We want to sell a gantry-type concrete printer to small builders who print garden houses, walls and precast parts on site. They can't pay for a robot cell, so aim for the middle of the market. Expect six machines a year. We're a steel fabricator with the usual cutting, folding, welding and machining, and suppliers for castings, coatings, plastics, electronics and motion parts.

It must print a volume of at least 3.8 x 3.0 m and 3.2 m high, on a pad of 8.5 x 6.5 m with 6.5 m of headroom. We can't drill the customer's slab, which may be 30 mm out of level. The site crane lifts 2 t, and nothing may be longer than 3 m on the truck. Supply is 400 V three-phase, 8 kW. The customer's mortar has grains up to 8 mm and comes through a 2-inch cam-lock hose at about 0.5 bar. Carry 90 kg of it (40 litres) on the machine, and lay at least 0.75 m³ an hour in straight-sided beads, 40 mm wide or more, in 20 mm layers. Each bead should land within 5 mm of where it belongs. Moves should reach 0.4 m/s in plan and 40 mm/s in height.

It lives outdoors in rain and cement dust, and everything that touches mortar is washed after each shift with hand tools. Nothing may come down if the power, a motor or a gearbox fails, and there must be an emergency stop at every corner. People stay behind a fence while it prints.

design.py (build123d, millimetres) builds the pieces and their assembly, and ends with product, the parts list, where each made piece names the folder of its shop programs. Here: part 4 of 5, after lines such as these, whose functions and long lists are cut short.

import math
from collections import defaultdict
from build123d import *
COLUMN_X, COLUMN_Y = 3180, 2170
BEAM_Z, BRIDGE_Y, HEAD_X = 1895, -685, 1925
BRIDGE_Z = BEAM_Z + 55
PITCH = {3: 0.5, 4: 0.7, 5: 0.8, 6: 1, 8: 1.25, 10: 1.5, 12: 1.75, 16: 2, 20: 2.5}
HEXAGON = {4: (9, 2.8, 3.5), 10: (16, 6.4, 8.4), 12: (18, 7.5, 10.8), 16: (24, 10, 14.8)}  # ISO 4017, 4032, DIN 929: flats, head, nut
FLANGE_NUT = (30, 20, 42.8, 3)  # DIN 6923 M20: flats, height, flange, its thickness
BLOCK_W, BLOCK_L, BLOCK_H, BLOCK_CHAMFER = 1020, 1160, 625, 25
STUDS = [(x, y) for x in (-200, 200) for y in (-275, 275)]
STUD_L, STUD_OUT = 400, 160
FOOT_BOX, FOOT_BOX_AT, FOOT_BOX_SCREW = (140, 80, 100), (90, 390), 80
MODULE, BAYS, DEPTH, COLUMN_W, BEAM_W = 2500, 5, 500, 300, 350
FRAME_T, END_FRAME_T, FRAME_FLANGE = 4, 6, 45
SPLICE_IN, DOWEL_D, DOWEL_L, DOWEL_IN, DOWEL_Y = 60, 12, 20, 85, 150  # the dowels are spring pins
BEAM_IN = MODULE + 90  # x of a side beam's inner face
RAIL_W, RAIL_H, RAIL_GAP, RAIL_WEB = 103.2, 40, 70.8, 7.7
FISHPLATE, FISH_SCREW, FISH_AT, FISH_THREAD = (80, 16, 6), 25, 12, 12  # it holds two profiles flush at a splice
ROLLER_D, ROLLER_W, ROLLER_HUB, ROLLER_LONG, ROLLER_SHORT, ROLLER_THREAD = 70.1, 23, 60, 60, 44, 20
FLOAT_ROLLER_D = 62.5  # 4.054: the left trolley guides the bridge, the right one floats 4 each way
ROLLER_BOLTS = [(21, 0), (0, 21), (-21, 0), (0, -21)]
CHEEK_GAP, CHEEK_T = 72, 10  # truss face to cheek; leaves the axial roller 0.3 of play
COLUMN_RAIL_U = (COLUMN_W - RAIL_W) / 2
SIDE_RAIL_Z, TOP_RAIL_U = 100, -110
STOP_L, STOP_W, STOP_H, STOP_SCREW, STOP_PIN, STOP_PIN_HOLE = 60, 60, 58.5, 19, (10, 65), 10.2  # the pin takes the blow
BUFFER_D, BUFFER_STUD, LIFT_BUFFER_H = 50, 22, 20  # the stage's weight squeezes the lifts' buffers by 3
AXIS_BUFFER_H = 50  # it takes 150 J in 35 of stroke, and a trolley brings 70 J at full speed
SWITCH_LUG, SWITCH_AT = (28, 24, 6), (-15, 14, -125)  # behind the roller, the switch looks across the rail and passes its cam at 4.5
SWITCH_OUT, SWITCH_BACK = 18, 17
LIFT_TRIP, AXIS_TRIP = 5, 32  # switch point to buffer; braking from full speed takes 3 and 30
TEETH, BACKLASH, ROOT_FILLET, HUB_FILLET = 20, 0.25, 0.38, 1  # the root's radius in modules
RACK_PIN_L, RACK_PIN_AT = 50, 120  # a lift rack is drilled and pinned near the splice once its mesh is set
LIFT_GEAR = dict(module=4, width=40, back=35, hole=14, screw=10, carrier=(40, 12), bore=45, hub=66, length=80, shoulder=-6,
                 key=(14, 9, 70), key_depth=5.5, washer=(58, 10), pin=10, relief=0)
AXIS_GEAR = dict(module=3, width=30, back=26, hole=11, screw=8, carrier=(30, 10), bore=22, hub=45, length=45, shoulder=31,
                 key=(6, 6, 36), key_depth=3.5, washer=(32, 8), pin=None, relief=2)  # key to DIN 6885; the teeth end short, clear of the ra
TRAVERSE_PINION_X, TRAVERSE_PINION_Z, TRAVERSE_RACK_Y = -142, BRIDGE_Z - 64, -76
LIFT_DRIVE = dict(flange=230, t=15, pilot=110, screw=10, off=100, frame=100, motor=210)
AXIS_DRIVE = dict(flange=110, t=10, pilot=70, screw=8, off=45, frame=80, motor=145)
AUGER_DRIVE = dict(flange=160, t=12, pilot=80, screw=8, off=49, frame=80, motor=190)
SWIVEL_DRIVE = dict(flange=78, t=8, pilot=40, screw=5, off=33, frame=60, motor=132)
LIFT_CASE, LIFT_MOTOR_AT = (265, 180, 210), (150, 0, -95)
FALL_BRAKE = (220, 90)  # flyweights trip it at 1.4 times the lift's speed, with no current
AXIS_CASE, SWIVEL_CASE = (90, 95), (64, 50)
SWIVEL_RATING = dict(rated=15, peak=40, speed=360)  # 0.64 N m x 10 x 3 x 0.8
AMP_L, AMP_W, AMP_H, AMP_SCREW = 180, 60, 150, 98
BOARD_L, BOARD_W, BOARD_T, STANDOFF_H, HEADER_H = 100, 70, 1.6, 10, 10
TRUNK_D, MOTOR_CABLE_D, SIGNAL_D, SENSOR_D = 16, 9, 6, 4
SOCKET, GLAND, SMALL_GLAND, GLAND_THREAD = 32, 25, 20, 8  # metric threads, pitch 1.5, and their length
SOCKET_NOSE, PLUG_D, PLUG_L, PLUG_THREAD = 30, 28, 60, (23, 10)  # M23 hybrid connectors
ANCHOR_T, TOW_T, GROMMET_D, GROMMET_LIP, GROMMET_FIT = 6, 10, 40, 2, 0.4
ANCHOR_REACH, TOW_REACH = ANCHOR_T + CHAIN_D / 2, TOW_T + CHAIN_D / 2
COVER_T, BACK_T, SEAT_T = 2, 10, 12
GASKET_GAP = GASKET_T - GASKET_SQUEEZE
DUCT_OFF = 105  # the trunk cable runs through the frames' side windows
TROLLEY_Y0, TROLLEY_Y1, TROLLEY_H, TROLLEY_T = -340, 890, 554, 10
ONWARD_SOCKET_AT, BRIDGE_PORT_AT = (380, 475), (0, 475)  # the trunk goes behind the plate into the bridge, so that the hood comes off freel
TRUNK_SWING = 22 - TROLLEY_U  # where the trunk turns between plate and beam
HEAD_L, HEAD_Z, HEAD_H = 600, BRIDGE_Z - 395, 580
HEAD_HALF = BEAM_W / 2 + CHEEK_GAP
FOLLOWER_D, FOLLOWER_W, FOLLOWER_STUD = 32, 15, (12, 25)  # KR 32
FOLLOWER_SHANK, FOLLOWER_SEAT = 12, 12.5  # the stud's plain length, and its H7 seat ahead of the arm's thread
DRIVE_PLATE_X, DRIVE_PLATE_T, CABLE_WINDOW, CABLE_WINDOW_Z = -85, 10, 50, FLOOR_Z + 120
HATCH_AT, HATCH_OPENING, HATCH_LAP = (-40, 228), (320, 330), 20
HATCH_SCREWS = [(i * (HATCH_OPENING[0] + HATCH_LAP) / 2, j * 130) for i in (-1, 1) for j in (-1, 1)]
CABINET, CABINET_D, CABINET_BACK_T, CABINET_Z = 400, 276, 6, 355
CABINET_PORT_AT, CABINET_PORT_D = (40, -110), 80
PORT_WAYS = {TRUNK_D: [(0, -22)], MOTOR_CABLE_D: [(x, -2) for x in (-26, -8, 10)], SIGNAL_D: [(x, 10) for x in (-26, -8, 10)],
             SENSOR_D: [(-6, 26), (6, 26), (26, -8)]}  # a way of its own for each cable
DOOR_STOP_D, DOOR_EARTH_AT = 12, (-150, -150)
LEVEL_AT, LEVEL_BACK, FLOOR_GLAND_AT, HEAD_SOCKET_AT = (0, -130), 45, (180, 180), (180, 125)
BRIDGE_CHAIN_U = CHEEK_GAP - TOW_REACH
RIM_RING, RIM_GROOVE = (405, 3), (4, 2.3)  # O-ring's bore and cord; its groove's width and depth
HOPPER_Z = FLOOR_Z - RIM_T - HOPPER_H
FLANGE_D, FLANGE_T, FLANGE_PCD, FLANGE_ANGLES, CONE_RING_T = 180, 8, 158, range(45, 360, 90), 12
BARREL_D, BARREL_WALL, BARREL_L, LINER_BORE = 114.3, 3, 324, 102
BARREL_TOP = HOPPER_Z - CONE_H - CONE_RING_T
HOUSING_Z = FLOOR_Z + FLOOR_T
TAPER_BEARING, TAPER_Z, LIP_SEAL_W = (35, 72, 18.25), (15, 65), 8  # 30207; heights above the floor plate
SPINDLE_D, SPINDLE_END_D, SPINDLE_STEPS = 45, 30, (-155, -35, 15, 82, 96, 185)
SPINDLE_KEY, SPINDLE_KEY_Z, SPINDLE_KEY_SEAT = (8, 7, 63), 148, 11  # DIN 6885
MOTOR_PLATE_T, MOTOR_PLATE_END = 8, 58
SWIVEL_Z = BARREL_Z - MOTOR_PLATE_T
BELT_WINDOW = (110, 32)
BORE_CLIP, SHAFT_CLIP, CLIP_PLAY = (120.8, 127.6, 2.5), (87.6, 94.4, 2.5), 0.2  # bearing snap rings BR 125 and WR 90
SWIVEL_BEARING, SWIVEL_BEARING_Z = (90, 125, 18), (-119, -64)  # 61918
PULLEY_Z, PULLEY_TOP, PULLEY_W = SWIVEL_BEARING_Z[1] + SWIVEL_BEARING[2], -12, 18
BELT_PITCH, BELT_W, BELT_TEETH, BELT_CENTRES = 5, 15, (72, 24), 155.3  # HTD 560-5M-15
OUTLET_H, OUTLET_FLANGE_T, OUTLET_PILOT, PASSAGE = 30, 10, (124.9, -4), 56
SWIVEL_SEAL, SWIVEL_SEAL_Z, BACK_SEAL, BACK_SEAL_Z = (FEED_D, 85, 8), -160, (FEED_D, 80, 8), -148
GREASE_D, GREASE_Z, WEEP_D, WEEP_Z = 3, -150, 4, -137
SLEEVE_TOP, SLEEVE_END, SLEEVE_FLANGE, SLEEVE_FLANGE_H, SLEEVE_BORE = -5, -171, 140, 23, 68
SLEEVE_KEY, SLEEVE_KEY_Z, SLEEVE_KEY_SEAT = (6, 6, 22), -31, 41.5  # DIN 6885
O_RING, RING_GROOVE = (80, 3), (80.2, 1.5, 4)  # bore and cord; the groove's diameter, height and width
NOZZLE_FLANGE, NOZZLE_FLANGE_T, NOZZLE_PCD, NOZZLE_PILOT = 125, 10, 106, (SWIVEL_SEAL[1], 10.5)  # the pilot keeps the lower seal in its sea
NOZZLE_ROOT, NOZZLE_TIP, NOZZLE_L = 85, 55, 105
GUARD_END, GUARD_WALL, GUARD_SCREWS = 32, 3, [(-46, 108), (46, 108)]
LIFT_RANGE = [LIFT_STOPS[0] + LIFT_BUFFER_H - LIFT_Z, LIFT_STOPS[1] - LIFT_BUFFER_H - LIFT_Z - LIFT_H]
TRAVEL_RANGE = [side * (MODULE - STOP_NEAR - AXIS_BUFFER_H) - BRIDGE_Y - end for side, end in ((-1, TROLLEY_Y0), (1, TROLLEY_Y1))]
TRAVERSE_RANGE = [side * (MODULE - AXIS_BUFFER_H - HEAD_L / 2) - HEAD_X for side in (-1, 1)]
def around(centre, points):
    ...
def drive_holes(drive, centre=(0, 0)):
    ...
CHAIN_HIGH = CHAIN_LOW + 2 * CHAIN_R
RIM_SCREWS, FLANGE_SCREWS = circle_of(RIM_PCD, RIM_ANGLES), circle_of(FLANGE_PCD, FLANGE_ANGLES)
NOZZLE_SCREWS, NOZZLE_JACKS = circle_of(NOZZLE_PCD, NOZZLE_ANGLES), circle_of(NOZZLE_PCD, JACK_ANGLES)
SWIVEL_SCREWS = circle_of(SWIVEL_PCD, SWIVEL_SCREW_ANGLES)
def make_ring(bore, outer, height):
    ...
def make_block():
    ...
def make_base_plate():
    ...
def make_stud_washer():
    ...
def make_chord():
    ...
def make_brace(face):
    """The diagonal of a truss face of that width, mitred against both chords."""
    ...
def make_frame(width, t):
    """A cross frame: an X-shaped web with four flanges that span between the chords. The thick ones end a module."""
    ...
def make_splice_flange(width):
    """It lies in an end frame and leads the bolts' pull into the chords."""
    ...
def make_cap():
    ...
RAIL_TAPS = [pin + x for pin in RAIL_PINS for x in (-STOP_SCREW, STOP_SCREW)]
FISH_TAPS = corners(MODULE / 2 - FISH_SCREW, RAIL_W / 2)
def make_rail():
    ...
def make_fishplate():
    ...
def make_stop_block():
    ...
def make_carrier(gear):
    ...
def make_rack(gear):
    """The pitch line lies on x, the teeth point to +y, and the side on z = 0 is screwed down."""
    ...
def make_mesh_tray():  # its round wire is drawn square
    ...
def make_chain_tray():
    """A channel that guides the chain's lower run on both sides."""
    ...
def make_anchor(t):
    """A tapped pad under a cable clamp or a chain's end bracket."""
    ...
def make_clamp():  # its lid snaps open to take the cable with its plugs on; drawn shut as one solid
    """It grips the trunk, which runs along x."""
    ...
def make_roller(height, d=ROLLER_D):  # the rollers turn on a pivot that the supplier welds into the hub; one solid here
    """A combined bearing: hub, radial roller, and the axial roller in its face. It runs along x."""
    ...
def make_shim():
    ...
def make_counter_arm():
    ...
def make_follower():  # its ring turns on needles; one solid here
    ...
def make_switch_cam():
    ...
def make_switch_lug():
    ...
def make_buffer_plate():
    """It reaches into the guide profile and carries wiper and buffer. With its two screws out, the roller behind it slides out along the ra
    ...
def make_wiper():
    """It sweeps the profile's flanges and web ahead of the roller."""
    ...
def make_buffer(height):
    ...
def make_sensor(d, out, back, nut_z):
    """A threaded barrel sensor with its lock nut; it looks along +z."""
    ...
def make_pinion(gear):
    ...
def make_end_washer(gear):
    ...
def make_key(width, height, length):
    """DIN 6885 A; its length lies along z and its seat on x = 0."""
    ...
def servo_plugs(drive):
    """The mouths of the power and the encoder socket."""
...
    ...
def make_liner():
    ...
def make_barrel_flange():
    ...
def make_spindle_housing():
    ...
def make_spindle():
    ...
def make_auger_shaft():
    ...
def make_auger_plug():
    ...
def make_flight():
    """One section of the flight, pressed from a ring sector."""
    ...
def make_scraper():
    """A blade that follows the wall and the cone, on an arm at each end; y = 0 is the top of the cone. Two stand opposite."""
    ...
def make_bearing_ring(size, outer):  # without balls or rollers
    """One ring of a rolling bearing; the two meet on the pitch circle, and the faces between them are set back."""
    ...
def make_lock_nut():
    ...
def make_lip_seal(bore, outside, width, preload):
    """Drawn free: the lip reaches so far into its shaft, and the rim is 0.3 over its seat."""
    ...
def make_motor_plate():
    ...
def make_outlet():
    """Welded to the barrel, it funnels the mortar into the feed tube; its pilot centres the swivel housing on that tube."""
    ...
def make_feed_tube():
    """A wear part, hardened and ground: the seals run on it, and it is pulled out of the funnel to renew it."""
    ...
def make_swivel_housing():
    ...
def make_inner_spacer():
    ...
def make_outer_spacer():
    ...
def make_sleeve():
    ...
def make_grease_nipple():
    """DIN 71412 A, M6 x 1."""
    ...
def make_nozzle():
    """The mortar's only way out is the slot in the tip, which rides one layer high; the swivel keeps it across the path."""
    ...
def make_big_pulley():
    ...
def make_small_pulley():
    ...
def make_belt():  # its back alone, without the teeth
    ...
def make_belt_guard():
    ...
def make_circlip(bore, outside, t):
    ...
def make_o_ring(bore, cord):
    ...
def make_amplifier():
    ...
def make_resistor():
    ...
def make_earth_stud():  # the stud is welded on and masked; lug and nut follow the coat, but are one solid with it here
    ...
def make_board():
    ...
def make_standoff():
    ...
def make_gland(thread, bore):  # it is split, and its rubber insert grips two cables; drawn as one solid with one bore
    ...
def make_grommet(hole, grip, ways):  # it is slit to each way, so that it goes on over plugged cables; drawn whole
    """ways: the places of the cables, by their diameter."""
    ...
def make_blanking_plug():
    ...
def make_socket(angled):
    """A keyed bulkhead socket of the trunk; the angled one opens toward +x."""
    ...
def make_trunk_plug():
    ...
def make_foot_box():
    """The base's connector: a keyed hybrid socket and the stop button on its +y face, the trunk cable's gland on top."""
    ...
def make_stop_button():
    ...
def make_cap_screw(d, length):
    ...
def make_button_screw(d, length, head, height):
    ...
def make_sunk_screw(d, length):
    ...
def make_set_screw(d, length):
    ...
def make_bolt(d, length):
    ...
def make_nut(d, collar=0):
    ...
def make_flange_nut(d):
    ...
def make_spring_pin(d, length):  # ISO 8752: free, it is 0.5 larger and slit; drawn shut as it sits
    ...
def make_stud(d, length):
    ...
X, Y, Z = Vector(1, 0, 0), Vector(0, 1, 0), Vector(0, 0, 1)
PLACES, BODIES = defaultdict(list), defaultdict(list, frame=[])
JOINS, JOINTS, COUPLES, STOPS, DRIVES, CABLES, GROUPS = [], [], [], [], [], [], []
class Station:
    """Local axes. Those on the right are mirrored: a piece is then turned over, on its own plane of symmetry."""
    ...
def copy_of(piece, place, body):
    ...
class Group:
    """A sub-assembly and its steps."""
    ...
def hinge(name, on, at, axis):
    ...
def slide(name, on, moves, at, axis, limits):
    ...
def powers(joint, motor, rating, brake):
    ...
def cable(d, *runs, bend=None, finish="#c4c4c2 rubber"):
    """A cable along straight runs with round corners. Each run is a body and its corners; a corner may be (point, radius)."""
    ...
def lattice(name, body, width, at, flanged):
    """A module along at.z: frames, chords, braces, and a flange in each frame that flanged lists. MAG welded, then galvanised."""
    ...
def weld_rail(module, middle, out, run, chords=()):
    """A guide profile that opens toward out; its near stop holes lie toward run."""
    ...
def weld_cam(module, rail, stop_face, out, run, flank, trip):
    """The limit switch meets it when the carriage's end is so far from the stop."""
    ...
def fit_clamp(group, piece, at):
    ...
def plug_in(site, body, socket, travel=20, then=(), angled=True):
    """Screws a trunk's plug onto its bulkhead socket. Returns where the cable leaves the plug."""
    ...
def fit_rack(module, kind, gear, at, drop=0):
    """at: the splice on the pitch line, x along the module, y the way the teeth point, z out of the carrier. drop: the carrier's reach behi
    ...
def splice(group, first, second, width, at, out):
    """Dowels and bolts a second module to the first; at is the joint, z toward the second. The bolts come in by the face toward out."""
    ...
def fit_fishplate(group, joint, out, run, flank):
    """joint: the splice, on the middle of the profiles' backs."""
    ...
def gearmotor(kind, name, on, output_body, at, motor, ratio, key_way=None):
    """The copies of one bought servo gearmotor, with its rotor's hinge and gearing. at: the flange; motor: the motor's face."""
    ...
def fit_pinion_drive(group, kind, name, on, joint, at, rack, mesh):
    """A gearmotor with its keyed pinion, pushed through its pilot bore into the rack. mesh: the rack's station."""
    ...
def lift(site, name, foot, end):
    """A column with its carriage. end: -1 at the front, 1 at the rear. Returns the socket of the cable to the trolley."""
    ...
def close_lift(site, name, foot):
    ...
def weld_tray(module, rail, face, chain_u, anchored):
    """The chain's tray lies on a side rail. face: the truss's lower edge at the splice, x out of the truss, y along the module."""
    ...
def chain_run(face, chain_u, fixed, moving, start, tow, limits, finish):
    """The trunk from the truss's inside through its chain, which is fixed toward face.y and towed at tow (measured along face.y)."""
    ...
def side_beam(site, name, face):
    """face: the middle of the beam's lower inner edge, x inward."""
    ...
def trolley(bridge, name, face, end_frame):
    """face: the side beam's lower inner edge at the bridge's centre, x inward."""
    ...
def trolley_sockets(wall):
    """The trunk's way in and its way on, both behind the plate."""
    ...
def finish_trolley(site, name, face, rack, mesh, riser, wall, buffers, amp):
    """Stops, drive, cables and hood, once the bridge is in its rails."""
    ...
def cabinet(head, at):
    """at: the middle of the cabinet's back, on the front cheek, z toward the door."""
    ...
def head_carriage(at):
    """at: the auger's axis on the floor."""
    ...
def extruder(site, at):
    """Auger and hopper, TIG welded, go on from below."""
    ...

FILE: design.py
def swivel(site, at):
    """The barrel with the nozzle's bearings, belt and motor. at: the underside of the motor plate."""
    bearing = Group("swivel bearing", "head")
    housing = bearing.put("Swivel housing", at.upright())
    races = []
    for z in SWIVEL_BEARING_Z:
        outer, inner = bearing.step([copy_of("Swivel bearing outer", at.upright(z=z), "head"), copy_of("Swivel bearing inner", at.upright(z=z), "nozzle")], Z, 140)
        JOINS.append([outer, housing, "press"])
        races.append(inner)
        if z == SWIVEL_BEARING_Z[0]:
            bearing.put("Outer spacer", at.upright(z=z + SWIVEL_BEARING[2]), Z, 120)
            bearing.put("Inner spacer", at.upright(z=z + SWIVEL_BEARING[2]), Z, 120, "nozzle")
    bearing.put("Bore circlip", at.upright(z=PULLEY_Z), snap=[housing])
    sleeve = bearing.put("Swivel sleeve", at.upright(), -Z, 150, "nozzle", press=races)
    bearing.put("Sleeve key", at.upright(SLEEVE_KEY_SEAT, 0, SLEEVE_KEY_Z), [X * 6, Z * 60], body="nozzle")
    big = bearing.put("Nozzle pulley", at.upright(z=PULLEY_TOP), body="nozzle")
    bearing.put("Shaft circlip", at.upright(z=PULLEY_TOP), body="nozzle", snap=[sleeve])
    bearing.put("Back seal", at.upright(z=BACK_SEAL_Z), -Z, body="nozzle", press=[sleeve])
    bearing.put("Swivel seal", at.upright(z=SWIVEL_SEAL_Z), -Z, body="nozzle", press=[sleeve])
    bearing.screws("Grease nipple", [at(SLEEVE_FLANGE / 2, 0, GREASE_Z)], X, 20, "nozzle")

    barrel = Group("barrel", "head")
    tube = barrel.put("Barrel", at.upright(z=MOTOR_PLATE_T + OUTLET_H))
    barrel.put("Barrel flange", at.flat(z=MOTOR_PLATE_T + BARREL_L - FLANGE_T / 2), weld=[tube])
    funnel = barrel.put("Outlet funnel", at.upright(), -Z, weld=[tube])
    barrel.put("Barrel liner", at.upright(z=MOTOR_PLATE_T + OUTLET_H), Z, 320, glue=[tube])
    barrel.put("Feed tube", at.upright(), -Z, press=[funnel])
    barrel.put("Motor plate", at.flat(z=MOTOR_PLATE_T / 2), -Z, 200)
    flange = Station(at(0, BELT_CENTRES, MOTOR_PLATE_T), X, -Y, -Z)
    motor = flange.moved(z=-SWIVEL_CASE[1])
    hinge("nozzle", "head", at(), Z)
    hinge("swivel pulley", "head", flange(), Z)
    small, belt = copy_of("Motor pulley", at.upright(0, BELT_CENTRES, PULLEY_TOP), "swivel pulley"), copy_of("Belt", at.flat(z=PULLEY_TOP - PULLEY_W / 2), "head")
    COUPLES.append({"follows": "swivel pulley", "drive": "nozzle", "between": [small, big], "belt": belt})
    parts = barrel.step(gearmotor("Swivel", "swivel", "head", "swivel pulley", flange, motor, -10), Z)
    powers("nozzle", parts[:2], SWIVEL_RATING, brake=False)
    barrel.screws("Screw M5x16", [flange(x, y, MOTOR_PLATE_T) for x, y in drive_holes(SWIVEL_DRIVE)], -Z)
    barrel.step([small], -Z)
    barrel.screws("Set screw", [at(14, BELT_CENTRES, PULLEY_TOP - PULLEY_W / 2)], X, 20, "swivel pulley")
    barrel.steps.append({"put": [belt], "in_place": "wound"})  # looped over the motor's pulley, and tensioned once the housing is on
    barrel.take(bearing, -Z)
    barrel.screws("Stainless screw M6x30", [at(x, y, MOTOR_PLATE_T + OUTLET_FLANGE_T) for x, y in SWIVEL_SCREWS], Z)
    barrel.put("Belt guard", at.upright(), -Z, 200)
    barrel.screws("Screw M5x40", [at(x, y, -BELT_WINDOW[1] - GUARD_WALL) for x, y in GUARD_SCREWS], -Z)
    tip = Group("nozzle tip", "nozzle")
    tip.put("Nozzle", at.upright(z=SLEEVE_END))
    tip.put("Nozzle seal", at.upright(z=SLEEVE_END + RING_GROOVE[1] + RING_GROOVE[2] / 2), Z, 20)
    barrel.take(tip, -Z)
    barrel.screws("Stainless screw M6x20", [at(x, y, SLEEVE_END - NOZZLE_FLANGE_T) for x, y in NOZZLE_SCREWS], -Z, body="nozzle")
    barrel.put("Barrel gasket", at.upright(z=MOTOR_PLATE_T + OUTLET_H + LINER_L))
    site.take(barrel, -Z, 320)
    site.screws("Stainless screw M6x20", [at(x, y, MOTOR_PLATE_T + BARREL_L - FLANGE_T) for x, y in FLANGE_SCREWS], -Z, body="head")
    return [motor(*plug) for plug in servo_plugs(SWIVEL_DRIVE)]


def wire_head(at, box, amps, board, leads, sockets, inlet):
    """All of the head's cables pass the port behind the cabinet."""
    def port(d, way, out):
        return box(*around(CABINET_PORT_AT, PORT_WAYS[d])[way], out)

    for first, second in zip(amps, amps[1:]):
        cable(10, ["head", first("onward"), first("onward", 36), second("supply", 36), second("supply")])
    for k, (d, plug, colour) in enumerate(((MOTOR_CABLE_D, "motor", "orange rubber"), (SIGNAL_D, "encoder", "green rubber"))):
        out = 60 - 25 * k
        starts = [[amp(plug), amp(plug, out), port(d, way, CABINET_BACK_T + AMP_H + out)] for way, amp in enumerate(amps)]
        traverse, auger, nozzle = (pair[k] for pair in sockets)
        low = CABLE_WINDOW_Z + 10 - 20 * k
        cable(d, ["head", *starts[0], port(d, 0, -60 - 20 * k), at(TRAVERSE_PINION_X, -90, low), Vector(traverse.X, traverse.Y, low), traverse], finish=colour)
        cable(d, ["head", *starts[1], port(d, 1, -110 + 20 * k), auger - Y * (50 + 20 * k), auger], finish=colour)
        x, y = FLOOR_GLAND_AT[0], FLOOR_GLAND_AT[1] - 3 + 7.5 * k
        cable(d, ["head", *starts[2], port(d, 2, -45 - 15 * k), at(120, -110, HOUSING_Z + 70 + 15 * k), at(x, y, HOUSING_Z + 70 + 15 * k), at(x, y, HOPPER_Z),
                  at(110, BELT_CENTRES - 40 + 15 * k, BARREL_TOP), at(110 - 15 * k, BELT_CENTRES, nozzle.Z), nozzle])
    cable(SIGNAL_D, ["head", amps[0]("io"), amps[0]("io", 22), amps[0]("io", 22) + Vector(60, 0, -20), amps[2]("io", 22) + Vector(50, 0, -20),
                     board("drive", AMP_H + 22), board("drive")])
    for way, (lead, plug) in enumerate(zip(leads, ("low", "high"))):
        out = 62 - 12 * way
        cable(SENSOR_D, ["head", lead, lead - Z * 130, port(SENSOR_D, way, -30), port(SENSOR_D, way, out), port(SENSOR_D, way, out) + X * (out + 5),
                         board(plug, out), board(plug)])
    sensor = at(*LEVEL_AT, HOUSING_Z + LEVEL_BACK)
    cable(SENSOR_D, ["head", sensor, sensor + Z * 60, port(SENSOR_D, 2, -25), port(SENSOR_D, 2, 30), board("level", 36), board("level")])
    cable(TRUNK_D, ["head", inlet(z=-GLAND_THREAD), inlet(z=-HEAD_HALF - 110), port(TRUNK_D, 0, -90), port(TRUNK_D, 0, CABINET_BACK_T + AMP_H + 85),
                    amps[0]("supply", 85), amps[0]("supply")])


def lay_out():
    site = Group("site", "frame")
    slide("lift", "frame", "stage", (COLUMN_RAIL_U - COLUMN_X, -COLUMN_Y, BEAM_Z), Z, LIFT_RANGE)
    slide("travel", "stage", "bridge", (-BEAM_IN, BRIDGE_Y, BEAM_Z + SIDE_RAIL_Z), Y, TRAVEL_RANGE)
    slide("traverse", "bridge", "head", (HEAD_X, BRIDGE_Y, BRIDGE_Z + SIDE_RAIL_Z), X, TRAVERSE_RANGE)
    sides = {"left": -1, "right": 1}
    faces = {name: Station((side * BEAM_IN, 0, BEAM_Z), X * -side) for name, side in sides.items()}
    risers, beams = {}, {}
    for name, side in sides.items():
        front, back = (Station((side * COLUMN_X, end * COLUMN_Y, 0), X * -side) for end in (-1, 1))
        risers[name] = lift(site, f"front {name}", front, -1)
        lift(site, f"rear {name}", back, 1)
        beams[name] = side_beam(site, name, faces[name])
        close_lift(site, f"front {name}", front)
        close_lift(site, f"rear {name}", back)

    bridge, modules = Group("bridge", "bridge"), []
    axis = Station((0, BRIDGE_Y, BRIDGE_Z + DEPTH / 2), Y, Z, X)
    rear = Station((0, BRIDGE_Y + BEAM_W / 2, BRIDGE_Z), Y, -X)
    for k, end in enumerate((-1, 1)):
        module = lattice(f"bridge {k + 1}", "bridge", BEAM_W, axis.moved(z=(k - 1) * MODULE), [0 if k else BAYS])
        rails = [weld_rail(module, axis(side * BEAM_W / 2, SIDE_RAIL_Z - DEPTH / 2, end * MODULE / 2), Y * side, X * end) for side in (-1, 1)]
        weld_cam(module, rails[0], axis(-BEAM_W / 2, SIDE_RAIL_Z - DEPTH / 2, end * MODULE), -Y, X * end, Z, AXIS_BUFFER_H + AXIS_TRIP)
        anchor = weld_tray(module, rails[1], Station(rear(), Y, X * end), BRIDGE_CHAIN_U, end < 0)
        mesh = Station((0, BRIDGE_Y + TRAVERSE_RACK_Y, TRAVERSE_PINION_Z + AXIS_GEAR["module"] * TEETH / 2), X * end, -Z, Y)
        rack, _ = fit_rack(module, "Axis", AXIS_GEAR, mesh, BRIDGE_Z - mesh().Z - AXIS_GEAR["back"])
        if anchor:
            fit_clamp(module, "Chain bracket", anchor)
        modules.append(module)
    bridge.take(modules[0])
    splice(bridge, *modules, BEAM_W, axis, Z)
    for side in (-1, 1):
        fit_fishplate(bridge, axis(side * BEAM_W / 2, SIDE_RAIL_Z - DEPTH / 2), Y * side, X, -Z)
    at = Station((HEAD_X, BRIDGE_Y, 0))
    head, head_buffers, leads, auger_plugs, head_inlet = head_carriage(at)
    box = Station(at(0, -HEAD_HALF - CHEEK_T, HEAD_Z + CABINET_Z), X, Z, -Y)
    amps, board = cabinet(head, box)
    bridge.take(head, X, 1000)
    trolleys = {name: trolley(bridge, name, faces[name].moved(y=BRIDGE_Y), modules[k].frames[k]) for name, k in (("left", 0), ("right", -1))}
    site.take(bridge, -Y, 2900)
    for (name, (wall, plate, buffers, amp)), limit, pair in zip(trolleys.items(), TRAVERSE_RANGE, head_buffers):
        STOPS.extend({"joint": "traverse", "at": limit, "between": [buffer, plate]} for buffer in pair)
        finish_trolley(site, name, faces[name], *beams[name], risers[name], wall, buffers, amp)
    flange = Station(at(TRAVERSE_PINION_X, 0, TRAVERSE_PINION_Z), -Z, X, -Y)
    traverse_plugs = fit_pinion_drive(site, "Axis", "traverse", "head", "traverse", flange, rack, mesh)
    hatch = Station(at(HATCH_AT[0], HEAD_HALF + CHEEK_T, HEAD_Z + HATCH_AT[1]), X, Z, Y)
    site.put("Hatch", hatch.flat(z=COVER_T / 2), Y, body="head")
    site.screws("Screw M4x10", [hatch(x, z, COVER_T) for x, z in HATCH_SCREWS], Y, body="head")
    inlet = extruder(site, at)
    swivel_plugs = swivel(site, at.moved(z=SWIVEL_Z))

    wire_head(at, box, amps, board, leads, (traverse_plugs, auger_plugs, swivel_plugs), head_inlet)
    wall, _, _, amp = trolleys["left"]
    onward = trolley_sockets(wall)[1]
    cable(TRUNK_D, ["bridge", amp("onward"), amp("onward", 90), wall(*ONWARD_SOCKET_AT, AMP_H + 90), onward(z=-GLAND_THREAD)])
    start, end, swing = plug_in(site, "bridge", onward), plug_in(site, "head", head_inlet), wall(*BRIDGE_PORT_AT, TRUNK_SWING)
    feed = [start, start - Y * 30, swing + Y * 120, swing, wall(*BRIDGE_PORT_AT, 110), wall(DUCT_OFF, BRIDGE_Z - BEAM_Z + DEPTH / 2, 330)]
    hug, tow = TRUNK_D / 2 + 1, at.moved(-80, HEAD_HALF, BRIDGE_Z + CHAIN_HIGH)
    entry = [tow(y=-TOW_REACH), tow(0, CHEEK_T + hug, -180), head_inlet(370, -40, hug), head_inlet(190, 0, hug), end + Z * 20, end]
    chain_run(rear, BRIDGE_CHAIN_U, "bridge", "head", feed, -HEAD_X, [-limit for limit in TRAVERSE_RANGE], entry)
    return GROUPS + site.steps, inlet


def copies(piece, shape):
    return [place * shape for place in PLACES[piece]]


# ---- The parts list's words
STEEL, S355, C45, SHAFT_STEEL = "mild steel S235", "structural steel S355", "steel C45", "alloy steel 42CrMo4"
GEAR_STEEL, RACE_STEEL = "case-hardening steel 16MnCr5", "bearing steel 100Cr6"
STAINLESS, HARD_STAINLESS, ALUMINIUM = "stainless steel 304", "stainless steel 420", "aluminium 6061-T6"
ZINC, BRIGHT, ORANGE, GREY, BLACK = "zinc steel", "stainless steel", "#fb6d2e paint", "#a3a1a0 paint", "black paint"
LIFT_UNIT = "servo gearmotor 400 V 1 kW with brake, absolute encoder, helical-bevel reducer 200:1 for 850 N m and overspeed safety brake 800 N m"
AXIS_UNIT = "servo gearmotor 400 V 750 W with brake, absolute encoder and planetary reducer 16:1, IP65"
AUGER_UNIT = "servo gearmotor 400 V 1.5 kW with encoder and hollow-shaft bevel reducer 25:1 with sealed shaft cover, IP65"
SWIVEL_UNIT = "servo gearmotor 400 V 200 W with absolute encoder and planetary reducer 10:1, IP65"
FOOT_UNIT = "connector box with hybrid supply socket 400 V 32 A + 24 V and emergency stop switch, IP67"


def made(folder, material, finish):
    return {"folder": folder, "material": material, "finish": finish}


def bought(name, grams, finish, material=STEEL, **more):
    return {"bought": name, "grams": grams, "finish": finish, "material": material, **more}


def tapped(d, mouth, depth, pitch=None):
    return {"male": False, "d": d, "pitch": pitch or PITCH[d], "from": list(mouth), "to": [*mouth[:2], mouth[2] + depth]}


def stud(d, start, end, pitch=None):
    return {"male": True, "d": d, "pitch": pitch or PITCH[d], "from": [0, 0, start], "to": [0, 0, end]}


def shaft_thread(gear):
    return tapped(gear["screw"], (0, 0, gear["shoulder"] + gear["length"] - 1), -22)


ROLLER_THREADS = [tapped(10, (x, y, 0), ROLLER_THREAD) for x, y in ROLLER_BOLTS]
RAIL_THREADS = [*(tapped(8, (x, 0, RAIL_WEB), -RAIL_WEB) for x in RAIL_TAPS),
                *({**tapped(8, (x, y, FISH_AT), 0), "to": [x, y - math.copysign(FISH_THREAD, y), FISH_AT]} for x, y in FISH_TAPS)]
SOCKET_THREAD, NOSE_THREAD = stud(SOCKET, 0, -GLAND_THREAD, 1.5), stud(PLUG_THREAD[0], SOCKET_NOSE - PLUG_THREAD[1], SOCKET_NOSE, 1)
ANGLED_THREAD = {**NOSE_THREAD, "from": [SOCKET_NOSE - PLUG_THREAD[1], 0, TOW_REACH], "to": [SOCKET_NOSE, 0, TOW_REACH]}
BLOCK_THREADS = [*(tapped(20, (x, y, BLOCK_H), STUD_OUT - STUD_L - 10) for x, y in STUDS),
                 *(tapped(6, (FOOT_BOX_AT[0] + x, FOOT_BOX_AT[1], BLOCK_H), -20) for x in (-FOOT_BOX_SCREW, FOOT_BOX_SCREW))]
SWIVEL_THREADS = [tapped(SWIVEL_DRIVE["screw"], (x, y, 0), -SWIVEL_DRIVE["t"]) for x, y in drive_holes(SWIVEL_DRIVE)]
PULLEY_THREAD = {"male": False, "d": 5, "pitch": PITCH[5], "from": [18, 0, -PULLEY_W / 2], "to": [7, 0, -PULLEY_W / 2]}

if __name__ == "__main__":
    order, inlet = lay_out()
    assembly = Compound(children=[
        *copies("Base plate", make_base_plate()),  # Base plate
        *copies("Stud washer", make_stud_washer()),  # Stud washer
        *copies("Chord", make_chord()),  # Chord
        *copies("Long brace", make_brace(DEPTH)),  # Long brace
        *copies("Column brace", make_brace(COLUMN_W)),  # Column brace
        *copies("Beam brace", make_brace(BEAM_W)),  # Beam brace
        *copies("Column frame", make_frame(COLUMN_W, FRAME_T)),  # Column frame
        *copies("Column end frame", make_frame(COLUMN_W, END_FRAME_T)),  # Column end frame
        *copies("Beam frame", make_frame(BEAM_W, FRAME_T)),  # Beam frame
        *copies("Beam end frame", make_frame(BEAM_W, END_FRAME_T)),  # Beam end frame
        *copies("Column splice flange", make_splice_flange(COLUMN_W)),  # Column splice flange
        *copies("Beam splice flange", make_splice_flange(BEAM_W)),  # Beam splice flange
        *copies("Switch cam", make_switch_cam()),  # Switch cam
        *copies("Switch lug", make_switch_lug()),  # Switch lug
        *copies("Tow anchor", make_anchor(TOW_T)),  # Tow anchor
        *copies("Roller shim", make_shim()),  # Roller shim
        *copies("Lift cheek", make_lift_cheek()),  # Lift cheek
        *copies("Mirrored lift cheek", make_mirrored_lift_cheek()),  # Mirrored lift cheek
        *copies("Column cap", make_cap()),  # Column cap
        *copies("Stop block", make_stop_block()),  # Stop block
        *copies("Rail fishplate", make_fishplate()),  # Rail fishplate
        *copies("Lift rack carrier", make_carrier(LIFT_GEAR)),  # Lift rack carrier
        *copies("Axis rack carrier", make_carrier(AXIS_GEAR)),  # Axis rack carrier
        *copies("Chain tray", make_chain_tray()),  # Chain tray
        *copies("Cable anchor", make_anchor(ANCHOR_T)),  # Cable anchor
        *copies("Buffer plate", make_buffer_plate()),  # Buffer plate
        *copies("Rail wiper", make_wiper()),  # Rail wiper
        *copies("Lift pinion", make_pinion(LIFT_GEAR)),  # Lift pinion
        *copies("Axis pinion", make_pinion(AXIS_GEAR)),  # Axis pinion
        *copies("Lift end washer", make_end_washer(LIFT_GEAR)),  # Lift end washer
        *copies("Axis end washer", make_end_washer(AXIS_GEAR)),  # Axis end washer
        *copies("Lift back", make_lift_back()),  # Lift back
        *copies("Parking dog", make_parking_dog()),  # Parking dog
        *copies("Lift seat", make_lift_seat()),  # Lift seat
        *copies("Lift cover", make_lift_cover()),  # Lift cover
        *copies("Trolley plate", make_trolley_plate()),  # Trolley plate
        *copies("Mirrored trolley plate", make_mirrored_trolley_plate()),  # Mirrored trolley plate
        *copies("Trolley pad", make_trolley_pad()),  # Trolley pad
        *copies("Trolley top", make_trolley_top()),  # Trolley top
        *copies("Hood", make_hood()),  # Hood
        *copies("Hood lid", make_hood_lid()),  # Hood lid
        *copies("Hood frame", make_hood_frame()),  # Hood frame
        *copies("Hood gasket", make_hood_gasket()),  # Hood gasket
        *copies("Hose lug", make_hose_lug()),  # Hose lug
        *copies("Front cheek", make_front_cheek()),  # Front cheek
        *copies("Rear cheek", make_rear_cheek()),  # Rear cheek
        *copies("Head wall", make_head_wall()),  # Head wall
        *copies("Head floor", make_head_floor()),  # Head floor
        *copies("Drive plate", make_drive_plate()),  # Drive plate
        *copies("Chain post", make_chain_post()),  # Chain post
        *copies("Counter arm", make_counter_arm()),  # Counter arm
        *copies("Hatch", make_hatch()),  # Hatch
        *copies("Cabinet back", make_cabinet_back()),  # Cabinet back
        *copies("Cabinet roof", make_cabinet_roof()),  # Cabinet roof
        *copies("Cabinet floor", make_cabinet_floor()),  # Cabinet floor
        *copies("Door post", make_door_post()),  # Door post
        *copies("Cabinet door", make_door()),  # Cabinet door
        *copies("Door gasket", make_gasket()),  # Door gasket
        *copies("Hopper lid", make_hopper_lid()),  # Hopper lid
        *copies("Hopper rim", make_hopper_rim()),  # Hopper rim
        *copies("Hopper shell", make_hopper_shell()),  # Hopper shell
        *copies("Hopper cone", make_hopper_cone()),  # Hopper cone
        *copies("Cone ring", make_cone_ring()),  # Cone ring
        *copies("Barrel", make_barrel()),  # Barrel
        *copies("Barrel flange", make_barrel_flange()),  # Barrel flange
        *copies("Barrel gasket", make_barrel_gasket()),  # Barrel gasket
        *copies("Auger shaft", make_auger_shaft()),  # Auger shaft
        *copies("Auger plug", make_auger_plug()),  # Auger plug
        *copies("Scraper", make_scraper()),  # Scraper
        *copies("Motor plate", make_motor_plate()),  # Motor plate
        *copies("Spindle", make_spindle()),  # Spindle
        *copies("Inlet pipe", make_inlet()),  # Inlet pipe
        *copies("Inlet pad", make_inlet_pad()),  # Inlet pad
        *copies("Overflow pipe", make_overflow()),  # Overflow pipe
        *copies("Auger flight", make_flight()),  # Auger flight
        *copies("Outlet funnel", make_outlet()),  # Outlet funnel
        *copies("Feed tube", make_feed_tube()),  # Feed tube
        *copies("Swivel sleeve", make_sleeve()),  # Swivel sleeve
        *copies("Nozzle", make_nozzle()),  # Nozzle
        *copies("Barrel liner", make_liner()),  # Barrel liner
        *copies("Spindle housing", make_spindle_housing()),  # Spindle housing
        *copies("Swivel housing", make_swivel_housing()),  # Swivel housing
        *copies("Inner spacer", make_inner_spacer()),  # Inner spacer
        *copies("Outer spacer", make_outer_spacer()),  # Outer spacer
        *copies("Belt guard", make_belt_guard()),  # Belt guard
        *copies("Interface board", make_board()),  # Interface board
        *copies("Block", make_block()),  # Block
        *copies("Guide rail", make_rail()),  # Guide rail
        *copies("Lift rack", make_rack(LIFT_GEAR)),  # Lift rack
        *copies("Axis rack", make_rack(AXIS_GEAR)),  # Axis rack
        *copies("Mesh tray", make_mesh_tray()),  # Mesh tray
        *copies("Combined bearing", make_roller(ROLLER_LONG)),  # Combined bearing
        *copies("Guide bearing", make_roller(ROLLER_SHORT)),  # Guide bearing
        *copies("Float bearing", make_roller(ROLLER_SHORT, FLOAT_ROLLER_D)),  # Float bearing
        *copies("Cam follower", make_follower()),  # Cam follower
        *copies("Buffer", make_buffer(LIFT_BUFFER_H)),  # Buffer
        *copies("Axis buffer", make_buffer(AXIS_BUFFER_H)),  # Axis buffer
        *copies("Limit switch", make_sensor(12, SWITCH_OUT, SWITCH_BACK, -SWITCH_LUG[2])),  # Limit switch
        *copies("Level sensor", make_sensor(18, 25, LEVEL_BACK, 0)),  # Level sensor
        *copies("Lift servo", make_servo(LIFT_DRIVE)),  # Lift servo
        *copies("Lift rotor", make_rotor(LIFT_DRIVE, 79)),  # Lift rotor
        *copies("Lift reducer", make_lift_reducer()),  # Lift reducer
        *copies("Lift output", make_output(LIFT_GEAR, LIFT_CASE[2] + FALL_BRAKE[1] - 15, 140, LIFT_MOTOR_AT[2])),  # Lift output
        *copies("Fall brake", make_fall_brake()),  # Fall brake
        *copies("Axis servo", make_servo(AXIS_DRIVE)),  # Axis servo
        *copies("Axis rotor", make_rotor(AXIS_DRIVE, 65)),  # Axis rotor
        *copies("Axis reducer", make_planetary(AXIS_DRIVE, AXIS_CASE, 28, 32)),  # Axis reducer
        *copies("Axis output", make_output(AXIS_GEAR, 20, AXIS_CASE[0] - 20, -25, AXIS_DRIVE)),  # Axis output
        *copies("Auger servo", make_servo(AUGER_DRIVE)),  # Auger servo
        *copies("Auger rotor", make_rotor(AUGER_DRIVE, 44.8)),  # Auger rotor
        *copies("Auger reducer", make_auger_reducer()),  # Auger reducer
        *copies("Auger reducer cover", make_auger_cover()),  # Auger reducer cover
        *copies("Auger output", make_auger_output()),  # Auger output
        *copies("Swivel servo", make_servo(SWIVEL_DRIVE)),  # Swivel servo
        *copies("Swivel rotor", make_rotor(SWIVEL_DRIVE, 20)),  # Swivel rotor
        *copies("Swivel reducer", make_planetary(SWIVEL_DRIVE, SWIVEL_CASE, 5, 14.02, tapped_flange=True)),  # Swivel reducer
        *copies("Swivel output", make_swivel_output()),  # Swivel output
        *copies("Lift key", make_key(*LIFT_GEAR["key"])),  # Lift key
        *copies("Axis key", make_key(*AXIS_GEAR["key"])),  # Axis key
        *copies("Spindle key", make_key(*SPINDLE_KEY)),  # Spindle key
        *copies("Sleeve key", make_key(*SLEEVE_KEY)),  # Sleeve key
        *copies("Taper bearing cup", make_bearing_ring(TAPER_BEARING, True)),  # Taper bearing cup
        *copies("Taper bearing cone", make_bearing_ring(TAPER_BEARING, False)),  # Taper bearing cone
        *copies("Swivel bearing outer", make_bearing_ring(SWIVEL_BEARING, True)),  # Swivel bearing outer
        *copies("Swivel bearing inner", make_bearing_ring(SWIVEL_BEARING, False)),  # Swivel bearing inner
        *copies("Lock nut", make_lock_nut()),  # Lock nut
        *copies("Lip seal", make_lip_seal(SPINDLE_D, TAPER_BEARING[1], LIP_SEAL_W, 0.5)),  # Lip seal
        *copies("Swivel seal", make_lip_seal(*SWIVEL_SEAL, 0.9)),  # Swivel seal
        *copies("Back seal", make_lip_seal(*BACK_SEAL, 0.5)),  # Back seal
        *copies("Grease nipple", make_grease_nipple()),  # Grease nipple
        *copies("Slinger", make_ring(SPINDLE_D - 1.5, 84, 5)),  # Slinger
        *copies("Bore circlip", make_circlip(*BORE_CLIP)),  # Bore circlip
        *copies("Shaft circlip", make_circlip(*SHAFT_CLIP)),  # Shaft circlip
        *copies("Nozzle pulley", make_big_pulley()),  # Nozzle pulley
        *copies("Motor pulley", make_small_pulley()),  # Motor pulley
        *copies("Belt", make_belt()),  # Belt
        *copies("Hose coupling", make_coupling()),  # Hose coupling
        *copies("Door hinge", make_hinge()),  # Door hinge
        *copies("Servo drive", make_amplifier()),  # Servo drive
        *copies("Connector box", make_foot_box()),  # Connector box
        *copies("Stop button", make_stop_button()),  # Stop button
        *copies("Gland M25", make_gland(GLAND, TRUNK_D + 0.5)),  # Gland M25
        *copies("Gland M20", make_gland(SMALL_GLAND, 10)),  # Gland M20
        *copies("Straight socket", make_socket(False)),  # Straight socket
        *copies("Angled socket", make_socket(True)),  # Angled socket
        *copies("Trunk plug", make_trunk_plug()),  # Trunk plug
        *copies("Cable clamp", make_clamp()),  # Cable clamp
        *copies("Chain bracket", make_clamp()),  # Chain bracket
        *copies("Trunk grommet", make_grommet(GROMMET_D, TROLLEY_T, {TRUNK_D: [(0, 0)]})),  # Trunk grommet
        *copies("Cover seal", make_cover_seal()),  # Cover seal
        *copies("Weld nut", make_nut(4)),  # Weld nut
        *copies("Screw M4x16", make_button_screw(4, 16, 7.6, 2.2)),  # Screw M4x16
        *copies("Blanking plug", make_blanking_plug()),  # Blanking plug
        *copies("Port grommet", make_grommet(CABINET_PORT_D, CABINET_BACK_T + CHEEK_T, PORT_WAYS)),  # Port grommet
        *copies("Standoff", make_standoff()),  # Standoff
        *copies("Nozzle seal", make_o_ring(*O_RING)),  # Nozzle seal
        *copies("Rim seal", make_o_ring(*RIM_RING)),  # Rim seal
        *copies("Anchor stud", make_stud(20, STUD_L)),  # Anchor stud
        *copies("Dowel", make_spring_pin(DOWEL_D, DOWEL_L)),  # Dowel
        *copies("Rack pin", make_spring_pin(LIFT_GEAR["pin"], RACK_PIN_L)),  # Rack pin

        *copies("Stop pin", make_spring_pin(*STOP_PIN)),  # Stop pin
        *copies("Flange nut", make_flange_nut(20)),  # Flange nut
        *copies("Door spacer", make_ring(6.4, DOOR_STOP_D, GASKET_GAP)),  # Door spacer
        *copies("Earth stud", make_earth_stud()),  # Earth stud
        *copies("Braking resistor", make_resistor()),  # Braking resistor
        *copies("Set screw", make_set_screw(5, 8)),  # Set screw
        *copies("Lock nut M10", make_nut(10, 3)),  # Lock nut M10
        *copies("Screw M3x6", make_button_screw(3, 6, 5.6, 2.4)),  # Screw M3x6
        *copies("Screw M4x10", make_button_screw(4, 10, 7.6, 2.2)),  # Screw M4x10
        *copies("Screw M4x12", make_button_screw(4, 12, 7.6, 2.2)),  # Screw M4x12
        *copies("Bolt M10x20", make_bolt(10, 20)),  # Bolt M10x20
        *copies("Bolt M10x30", make_bolt(10, 30)),  # Bolt M10x30
        *copies("Bolt M10x35", make_bolt(10, 35)),  # Bolt M10x35
        *copies("Bolt M10x65", make_bolt(10, 65)),  # Bolt M10x65
        *copies("Bolt M12x30", make_bolt(12, 30)),  # Bolt M12x30
        *copies("Bolt M16x35", make_bolt(16, 35)),  # Bolt M16x35
        *copies("Bolt M16x45", make_bolt(16, 45)),  # Bolt M16x45
        *copies("Bolt M16x60", make_bolt(16, 60)),  # Bolt M16x60
        *copies("Screw M5x8", make_cap_screw(5, 8)),  # Screw M5x8
        *copies("Screw M5x16", make_cap_screw(5, 16)),  # Screw M5x16
        *copies("Screw M5x40", make_cap_screw(5, 40)),  # Screw M5x40
        *copies("Screw M6x12", make_cap_screw(6, 12)),  # Screw M6x12
        *copies("Screw M6x16", make_cap_screw(6, 16)),  # Screw M6x16
        *copies("Screw M6x20", make_cap_screw(6, 20)),  # Screw M6x20
        *copies("Screw M8x16", make_cap_screw(8, 16)),  # Screw M8x16
        *copies("Screw M8x20", make_cap_screw(8, 20)),  # Screw M8x20
        *copies("Screw M8x30", make_cap_screw(8, 30)),  # Screw M8x30
        *copies("Screw M10x25", make_cap_screw(10, 25)),  # Screw M10x25
        *copies("Screw M10x40", make_cap_screw(10, 40)),  # Screw M10x40
        *copies("Screw M12x16", make_cap_screw(12, 16)),  # Screw M12x16
        *copies("Screw M12x20", make_cap_screw(12, 20)),  # Screw M12x20
        *copies("Stainless screw M6x20", make_cap_screw(6, 20)),  # Stainless screw M6x20
        *copies("Stainless screw M6x30", make_cap_screw(6, 30)),  # Stainless screw M6x30
        *copies("Stainless screw M8x20", make_cap_screw(8, 20)),  # Stainless screw M8x20
        *copies("Stainless screw M8x30", make_cap_screw(8, 30)),  # Stainless screw M8x30
        *copies("Sunk screw M8x25", make_sunk_screw(8, 25)),  # Sunk screw M8x25
        *copies("Sunk screw M8x65", make_sunk_screw(8, 65)),  # Sunk screw M8x65
        *copies("Sunk screw M10x25", make_sunk_screw(10, 25)),  # Sunk screw M10x25
        *copies("Orange screw M10x25", make_sunk_screw(10, 25)),  # Orange screw M10x25
        *copies("Orange screw M10x35", make_sunk_screw(10, 35)),  # Orange screw M10x35
        *copies("Nut M16", make_nut(16)),  # Nut M16
    ])

    product = {
        "name": "Concrete printing gantry",
        "yearly": 6,
        "pieces": {
            "Base plate": made("base_plate", STEEL, ORANGE),
            "Stud washer": made("stud_washer", S355, ZINC),
            "Chord": made("chord", S355, ZINC),
            "Long brace": made("long_brace", STEEL, ZINC),
            "Column brace": made("column_brace", STEEL, ZINC),
            "Beam brace": made("beam_brace", STEEL, ZINC),
            "Column frame": made("column_frame", STEEL, ZINC),
            "Column end frame": made("column_end_frame", STEEL, ZINC),
            "Beam frame": made("beam_frame", STEEL, ZINC),
            "Beam end frame": made("beam_end_frame", STEEL, ZINC),
            "Column splice flange": made("column_splice_flange", S355, ZINC),
            "Beam splice flange": made("beam_splice_flange", S355, ZINC),
            "Switch cam": made("switch_cam", STEEL, ZINC),
            "Switch lug": made("switch_lug", STEEL, ORANGE),
            "Tow anchor": made("tow_anchor", STEEL, ORANGE),
            "Roller shim": made("roller_shim", STAINLESS, BRIGHT),
            "Lift cheek": made("lift_cheek", S355, ORANGE),
            "Mirrored lift cheek": made("mirrored_lift_cheek", S355, ORANGE),
            "Column cap": made("column_cap", STEEL, ZINC),
            "Stop block": made("stop_block", STEEL, ZINC),
            "Rail fishplate": made("rail_fishplate", STEEL, ZINC),
            "Lift rack carrier": made("lift_rack_carrier", STEEL, ZINC),
            "Axis rack carrier": made("axis_rack_carrier", STEEL, ZINC),
            "Chain tray": made("chain_tray", STEEL, ZINC),
            "Cable anchor": made("cable_anchor", STEEL, ZINC),
            "Buffer plate": made("buffer_plate", STEEL, ORANGE),
            "Rail wiper": made("rail_wiper", "rubber NBR", "black rubber"),
            "Lift pinion": made("lift_pinion", GEAR_STEEL, "steel"),
            "Axis pinion": made("axis_pinion", GEAR_STEEL, "steel"),
            "Lift end washer": made("lift_end_washer", STEEL, ZINC),
            "Axis end washer": made("axis_end_washer", STEEL, ZINC),
            "Lift back": made("lift_back", STEEL, ORANGE),
            "Parking dog": made("parking_dog", C45, ORANGE),
            "Lift seat": made("lift_seat", STEEL, ORANGE),
            "Lift cover": made("lift_cover", STEEL, ORANGE),
            "Trolley plate": made("trolley_plate", STEEL, ORANGE),
            "Mirrored trolley plate": made("mirrored_trolley_plate", STEEL, ORANGE),
            "Trolley pad": made("trolley_pad", STEEL, ORANGE),
            "Trolley top": made("trolley_top", STEEL, ORANGE),
            "Hood": made("hood", STEEL, ORANGE),
            "Hood lid": made("hood_lid", STEEL, ORANGE),
            "Hood frame": made("hood_frame", STEEL, ORANGE),
            "Hood gasket": made("hood_gasket", "foam", "black rubber"),
            "Hose lug": made("hose_lug", STEEL, ORANGE),
            "Front cheek": made("front_cheek", STEEL, ORANGE),
            "Rear cheek": made("rear_cheek", STEEL, ORANGE),
            "Head wall": made("head_wall", STEEL, ORANGE),
            "Head floor": made("head_floor", STEEL, ORANGE),
            "Drive plate": made("drive_plate", STEEL, ORANGE),
            "Chain post": made("chain_post", STEEL, ORANGE),
            "Counter arm": made("counter_arm", STEEL, ORANGE),
            "Hatch": made("hatch", STEEL, ORANGE),
            "Cabinet back": made("cabinet_back", STEEL, GREY),
            "Cabinet roof": made("cabinet_roof", STEEL, GREY),
            "Cabinet floor": made("cabinet_floor", STEEL, GREY),
            "Door post": made("door_post", STEEL, GREY),
            "Cabinet door": made("cabinet_door", STEEL, GREY),
            "Door gasket": made("door_gasket", "foam", "black rubber"),
            "Hopper lid": made("hopper_lid", STAINLESS, BRIGHT),
            "Hopper rim": made("hopper_rim", STAINLESS, BRIGHT),
            "Hopper shell": made("hopper_shell", STAINLESS, BRIGHT),
            "Hopper cone": made("hopper_cone", STAINLESS, BRIGHT),
            "Cone ring": made("cone_ring", STAINLESS, BRIGHT),
            "Barrel": made("barrel", STAINLESS, BRIGHT),
            "Barrel flange": made("barrel_flange", STAINLESS, BRIGHT),
            "Barrel gasket": made("barrel_gasket", "rubber EPDM", "black rubber"),
            "Auger shaft": made("auger_shaft", STAINLESS, BRIGHT),
            "Auger plug": made("auger_plug", STAINLESS, BRIGHT),
            "Scraper": made("scraper", STAINLESS, BRIGHT),
            "Motor plate": made("motor_plate", STAINLESS, BRIGHT),
            "Spindle": made("spindle", STAINLESS, BRIGHT),
            "Inlet pipe": made("inlet_pipe", STAINLESS, BRIGHT),
            "Inlet pad": made("inlet_pad", STAINLESS, BRIGHT),
            "Overflow pipe": made("overflow_pipe", STAINLESS, BRIGHT),
            "Auger flight": made("auger_flight", STAINLESS, BRIGHT),
            "Outlet funnel": made("outlet_funnel", STAINLESS, BRIGHT),
            "Feed tube": made("feed_tube", HARD_STAINLESS, BRIGHT),
            "Swivel sleeve": made("swivel_sleeve", STAINLESS, BRIGHT),
            "Nozzle": made("nozzle", "stainless steel 316", BRIGHT),
            "Barrel liner": made("barrel_liner", "TPU", "#c8a040 plastic"),
            "Spindle housing": made("spindle_housing", ALUMINIUM, "aluminium"),
            "Swivel housing": made("swivel_housing", ALUMINIUM, "aluminium"),
            "Inner spacer": made("inner_spacer", ALUMINIUM, "aluminium"),
            "Outer spacer": made("outer_spacer", ALUMINIUM, "aluminium"),
            "Belt guard": made("belt_guard", "PA12", "#c8c8c6 plastic"),
            "Interface board": made("interface_board", "FR4", "green plastic"),
            "Block": bought("precast concrete ballast block with cast-in threaded sockets", 1700000, "#777776 paint", "concrete", threads=BLOCK_THREADS),
            "Guide rail": bought("guide profile Standard 1 NbV 103.2 x 40, 2500 long", 37000, ZINC, S355, threads=RAIL_THREADS),
            "Lift rack": bought("gear rack module 4, 40 x 39, induction hardened, with slots", 26500, "steel", C45),
            "Axis rack": bought("gear rack module 3, 30 x 29, induction hardened, with slots", 14800, "steel", C45),
            "Mesh tray": bought("wire mesh cable tray 100 x 30", 2100, ZINC),
            "Combined bearing": bought("combined roller bearing 4.055, sealed, long bolt-on hub", 1400, "steel", RACE_STEEL, threads=ROLLER_THREADS),
            "Guide bearing": bought("combined roller bearing 4.055, sealed, short bolt-on hub", 950, "steel", RACE_STEEL, threads=ROLLER_THREADS),
            "Float bearing": bought("combined roller bearing 4.054, sealed, short bolt-on hub", 850, "steel", RACE_STEEL, threads=ROLLER_THREADS),
            "Cam follower": bought("cam follower KR 32 PP, sealed", 100, "steel", RACE_STEEL, threads=[stud(FOLLOWER_STUD[0], -FOLLOWER_SHANK, -FOLLOWER_STUD[1], 1.5)]),
            "Buffer": bought("rubber buffer 50 x 20 with M10 stud", 80, "black rubber", "rubber NR", threads=[stud(10, 0, -BUFFER_STUD)]),
            "Axis buffer": bought("cellular polyurethane crane buffer 50 x 50 with M10 stud, 150 J, 12 kN", 95, "black rubber", "TPU", threads=[stud(10, 0, -BUFFER_STUD)]),
            "Limit switch": bought("inductive proximity sensor M12, 8 mm range, 24 V, IP67", 25, BRIGHT, STAINLESS, threads=[stud(12, -SWITCH_LUG[2], SWITCH_OUT, 1)]),
            "Level sensor": bought("ultrasonic level sensor M18, 24 V, IP67", 60, BRIGHT, STAINLESS, threads=[stud(18, 0, 25, 1)]),
            "Lift servo": bought(LIFT_UNIT, 5500, BLACK, ALUMINIUM),
            "Lift rotor": bought(LIFT_UNIT, 1700, "steel"),
            "Lift reducer": bought(LIFT_UNIT, 28000, "#56606a paint", "cast iron"),
            "Lift output": bought(LIFT_UNIT, 9000, "steel", SHAFT_STEEL, threads=[shaft_thread(LIFT_GEAR)]),
            "Fall brake": bought(LIFT_UNIT, 14000, "blackened steel"),
            "Axis servo": bought(AXIS_UNIT, 2500, BLACK, ALUMINIUM),
            "Axis rotor": bought(AXIS_UNIT, 800, "steel"),
            "Axis reducer": bought(AXIS_UNIT, 2700, "aluminium", ALUMINIUM),
            "Axis output": bought(AXIS_UNIT, 1200, "steel", SHAFT_STEEL, threads=[shaft_thread(AXIS_GEAR)]),
            "Auger servo": bought(AUGER_UNIT, 3800, BLACK, ALUMINIUM),
            "Auger rotor": bought(AUGER_UNIT, 1100, "steel"),
            "Auger reducer": bought(AUGER_UNIT, 5000, "aluminium", ALUMINIUM),
            "Auger reducer cover": bought(AUGER_UNIT, 35, "aluminium", ALUMINIUM),
            "Auger output": bought(AUGER_UNIT, 2200, "steel"),
            "Swivel servo": bought(SWIVEL_UNIT, 900, BLACK, ALUMINIUM),
            "Swivel rotor": bought(SWIVEL_UNIT, 300, "steel"),
            "Swivel reducer": bought(SWIVEL_UNIT, 650, BLACK, ALUMINIUM, threads=SWIVEL_THREADS),
            "Swivel output": bought(SWIVEL_UNIT, 350, "steel"),
            "Lift key": bought("parallel key DIN 6885 A 14x9x70", 66, "steel", C45),
            "Axis key": bought("parallel key DIN 6885 A 6x6x36", 10, "steel", C45),
            "Spindle key": bought("parallel key DIN 6885 A 8x7x63", 27, "steel", C45),
            "Sleeve key": bought("parallel key DIN 6885 A 6x6x22", 6, "steel", C45),
            "Taper bearing cup": bought("taper roller bearing 30207", 120, "steel", RACE_STEEL),
            "Taper bearing cone": bought("taper roller bearing 30207", 210, "steel", RACE_STEEL),
            "Swivel bearing outer": bought("ball bearing 61918-2RS", 320, "steel", RACE_STEEL),
            "Swivel bearing inner": bought("ball bearing 61918-2RS", 270, "steel", RACE_STEEL),
            "Lock nut": bought("self-locking shaft nut M35x1.5", 90, "steel", threads=[tapped(35, (0, 0, 0), 11, 1.5)]),
            "Lip seal": bought("radial shaft seal 45x72x8", 30, "black rubber", "rubber NBR"),
            "Swivel seal": bought("polyurethane rotary seal 65x85x8", 18, "#2858a0 rubber", "TPU"),
            "Back seal": bought("radial shaft seal 65x80x8", 22, "black rubber", "rubber NBR"),
            "Grease nipple": bought("grease nipple DIN 71412 A M6x1", 3, BRIGHT, STAINLESS, threads=[stud(6, 0, -5.5)]),
            "Slinger": bought("rubber slinger ring 45 x 84", 25, "black rubber", "rubber NBR"),
            "Bore circlip": bought("bearing circlip BR 125 for a bore", 26, "blackened steel", "spring steel", flexible=True),
            "Shaft circlip": bought("bearing circlip WR 90 for a shaft", 19, "blackened steel", "spring steel", flexible=True),
            "Nozzle pulley": bought("timing pulley HTD 72-5M-15 with one flange, bore 90 with keyway", 280, "aluminium", ALUMINIUM),
            "Motor pulley": bought("timing pulley HTD 24-5M-15 with two flanges, bore 14", 40, "aluminium", ALUMINIUM, threads=[PULLEY_THREAD]),
            "Belt": bought("timing belt HTD 560-5M-15", 35, "black rubber", "rubber CR"),
            "Hose coupling": bought("cam-lock weld adapter 2 inch, EN 14420-7", 420, BRIGHT, STAINLESS),
            "Door hinge": bought("cranked cabinet hinge 40, one leaf to weld", 60, GREY),
            "Servo drive": bought("servo drive 400 V 1.5 kW with safe torque off, brake output and EtherCAT", 1600, "dark grey plastic", "PC-ABS V0"),
            "Connector box": bought(FOOT_UNIT, 1100, "light grey plastic", "PC V0"),
            "Stop button": bought(FOOT_UNIT, 40, "red plastic", "PC V0"),
            "Gland M25": bought("split cable gland M25x1.5 for two cables, IP66", 22, "light grey plastic", "PA6", threads=[stud(GLAND, 0, -GLAND_THREAD, 1.5)]),
            "Gland M20": bought("split cable gland M20x1.5 for two leads, IP66", 14, "light grey plastic", "PA6", threads=[stud(SMALL_GLAND, 0, -GLAND_THREAD, 1.5)]),
            "Straight socket": bought("hybrid bulkhead socket M23, straight, 400 V 20 A, IP67", 90, ZINC, "zinc", threads=[SOCKET_THREAD, NOSE_THREAD]),
            "Angled socket": bought("hybrid bulkhead socket M23, angled and rotatable, 400 V 20 A, IP67", 140, ZINC, "zinc", threads=[SOCKET_THREAD, ANGLED_THREAD]),
            "Trunk plug": bought("hybrid cable plug M23, 400 V 20 A, IP67", 120, ZINC, "zinc", threads=[tapped(PLUG_THREAD[0], (0, 0, 0), PLUG_THREAD[1] + 2, 1)]),
            "Cable clamp": bought("snap-open cable clamp 16", 22, "grey plastic", "PA6"),
            "Chain bracket": bought("end bracket with strain relief, of a snap-open energy chain 26 x 26, R 130", 26, "grey plastic", "PA6-GF30"),
            "Trunk grommet": bought("slit rubber grommet 40 for a 16 cable", 18, "black rubber", "rubber EPDM"),
            "Cover seal": bought("self-adhesive closed-cell EPDM foam strip 10 x 3", 14, "black rubber", "foam"),
            "Weld nut": bought("weld nut DIN 929 M4", 1.2, GREY, threads=[tapped(4, (0, 0, 0), HEXAGON[4][2])]),
            "Screw M4x16": {"bought": "ISO7380 M4x16", "finish": ZINC},
            "Blanking plug": bought("threaded blanking cap M32x1.5", 9, "light grey plastic", "PA6", threads=[SOCKET_THREAD]),
            "Port grommet": bought("slit rubber grommet 80 for ten cables, IP54", 100, "black rubber", "rubber EPDM"),
            "Standoff": bought("hexagon standoff M3 x 10, male-female", 2, "brass", "brass C360", threads=[stud(3, 0, -5), tapped(3, (0, 0, STANDOFF_H), -7)]),
            "Nozzle seal": {"bought": "ORING 80x3"},
            "Rim seal": {"bought": "ORING 405x3"},
            "Anchor stud": {"bought": "ROD M20x400"},
            "Dowel": bought("spring pin ISO 8752 12x20", 11, "blackened steel", "spring steel"),
            "Rack pin": bought("spring pin ISO 8752 10x50", 19, "blackened steel", "spring steel"),
            "Stop pin": bought("spring pin ISO 8752 10x65", 25, "blackened steel", "spring steel"),
            "Flange nut": bought("serrated flange nut DIN 6923 M20", 85, ZINC, threads=[tapped(20, (0, 0, 0), FLANGE_NUT[1])]),
            "Door spacer": bought("distance ring 6.4 x 12 x 2", 1.3, BRIGHT, STAINLESS),
            "Earth stud": bought("weld-on earth stud M6 with ring lug and nut", 9, "steel"),
            "Braking resistor": bought("braking resistor 400 W, aluminium housed, with thermal cut-out", 700, "aluminium", ALUMINIUM),
            "Set screw": {"bought": "ISO4026 M5x8"},
            "Lock nut M10": {"bought": "ISO7040 M10", "finish": BRIGHT},
            "Screw M3x6": {"bought": "ISO7045 M3x6"},
            "Screw M4x10": {"bought": "ISO7380 M4x10", "finish": ZINC},
            "Screw M4x12": {"bought": "ISO7380 M4x12", "finish": ZINC},
            "Bolt M10x20": {"bought": "ISO4017 M10x20"},
            "Bolt M10x30": {"bought": "ISO4017 M10x30"},
            "Bolt M10x35": {"bought": "ISO4017 M10x35"},
            "Bolt M10x65": bought("hexagon bolt with plain shank, DIN 931 M10x65", 51, BRIGHT, STAINLESS, threads=[stud(10, -39, -65)]),
            "Bolt M12x30": {"bought": "ISO4017 M12x30"},
            "Bolt M16x35": {"bought": "ISO4017 M16x35"},
            "Bolt M16x45": {"bought": "ISO4017 M16x45"},
            "Bolt M16x60": {"bought": "ISO4017 M16x60"},
            "Screw M5x8": {"bought": "ISO4762 M5x8", "finish": ZINC},
            "Screw M5x16": {"bought": "ISO4762 M5x16", "finish": ZINC},
            "Screw M5x40": {"bought": "ISO4762 M5x40", "finish": ZINC},
            "Screw M6x12": {"bought": "ISO4762 M6x12", "finish": ZINC},
            "Screw M6x16": {"bought": "ISO4762 M6x16", "finish": ZINC},
            "Screw M6x20": {"bought": "ISO4762 M6x20", "finish": ZINC},
            "Screw M8x16": {"bought": "ISO4762 M8x16", "finish": ZINC},
            "Screw M8x20": {"bought": "ISO4762 M8x20", "finish": ZINC},
            "Screw M8x30": {"bought": "ISO4762 M8x30", "finish": ZINC},
            "Screw M10x25": {"bought": "ISO4762 M10x25", "finish": ZINC},
            "Screw M10x40": {"bought": "ISO4762 M10x40", "finish": ZINC},
            "Screw M12x16": {"bought": "ISO4762 M12x16", "finish": ZINC},
            "Screw M12x20": {"bought": "ISO4762 M12x20", "finish": ZINC},
            "Stainless screw M6x20": {"bought": "ISO4762 M6x20", "material": STAINLESS, "finish": BRIGHT},
            "Stainless screw M6x30": {"bought": "ISO4762 M6x30", "material": STAINLESS, "finish": BRIGHT},
            "Stainless screw M8x20": {"bought": "ISO4762 M8x20", "material": STAINLESS, "finish": BRIGHT},
            "Stainless screw M8x30": {"bought": "ISO4762 M8x30", "material": STAINLESS, "finish": BRIGHT},
            "Sunk screw M8x25": {"bought": "ISO10642 M8x25", "finish": ZINC},
            "Sunk screw M8x65": {"bought": "ISO10642 M8x65", "finish": ZINC},
            "Sunk screw M10x25": {"bought": "ISO10642 M10x25", "finish": ZINC},
            "Orange screw M10x25": {"bought": "ISO10642 M10x25", "finish": ORANGE},
            "Orange screw M10x35": {"bought": "ISO10642 M10x35", "finish": ORANGE},
            "Nut M16": {"bought": "ISO4032 M16"},
        },
        "bodies": BODIES,
        "joins": JOINS,
        "joints": JOINTS,
        "stops": STOPS,
        "couples": COUPLES,
        "drives": DRIVES,
        "tools": [{"on": "Nozzle-1", "at": [HEAD_X, BRIDGE_Y, SWIVEL_Z + SLEEVE_END - NOZZLE_L], "payload_kg": 90}],
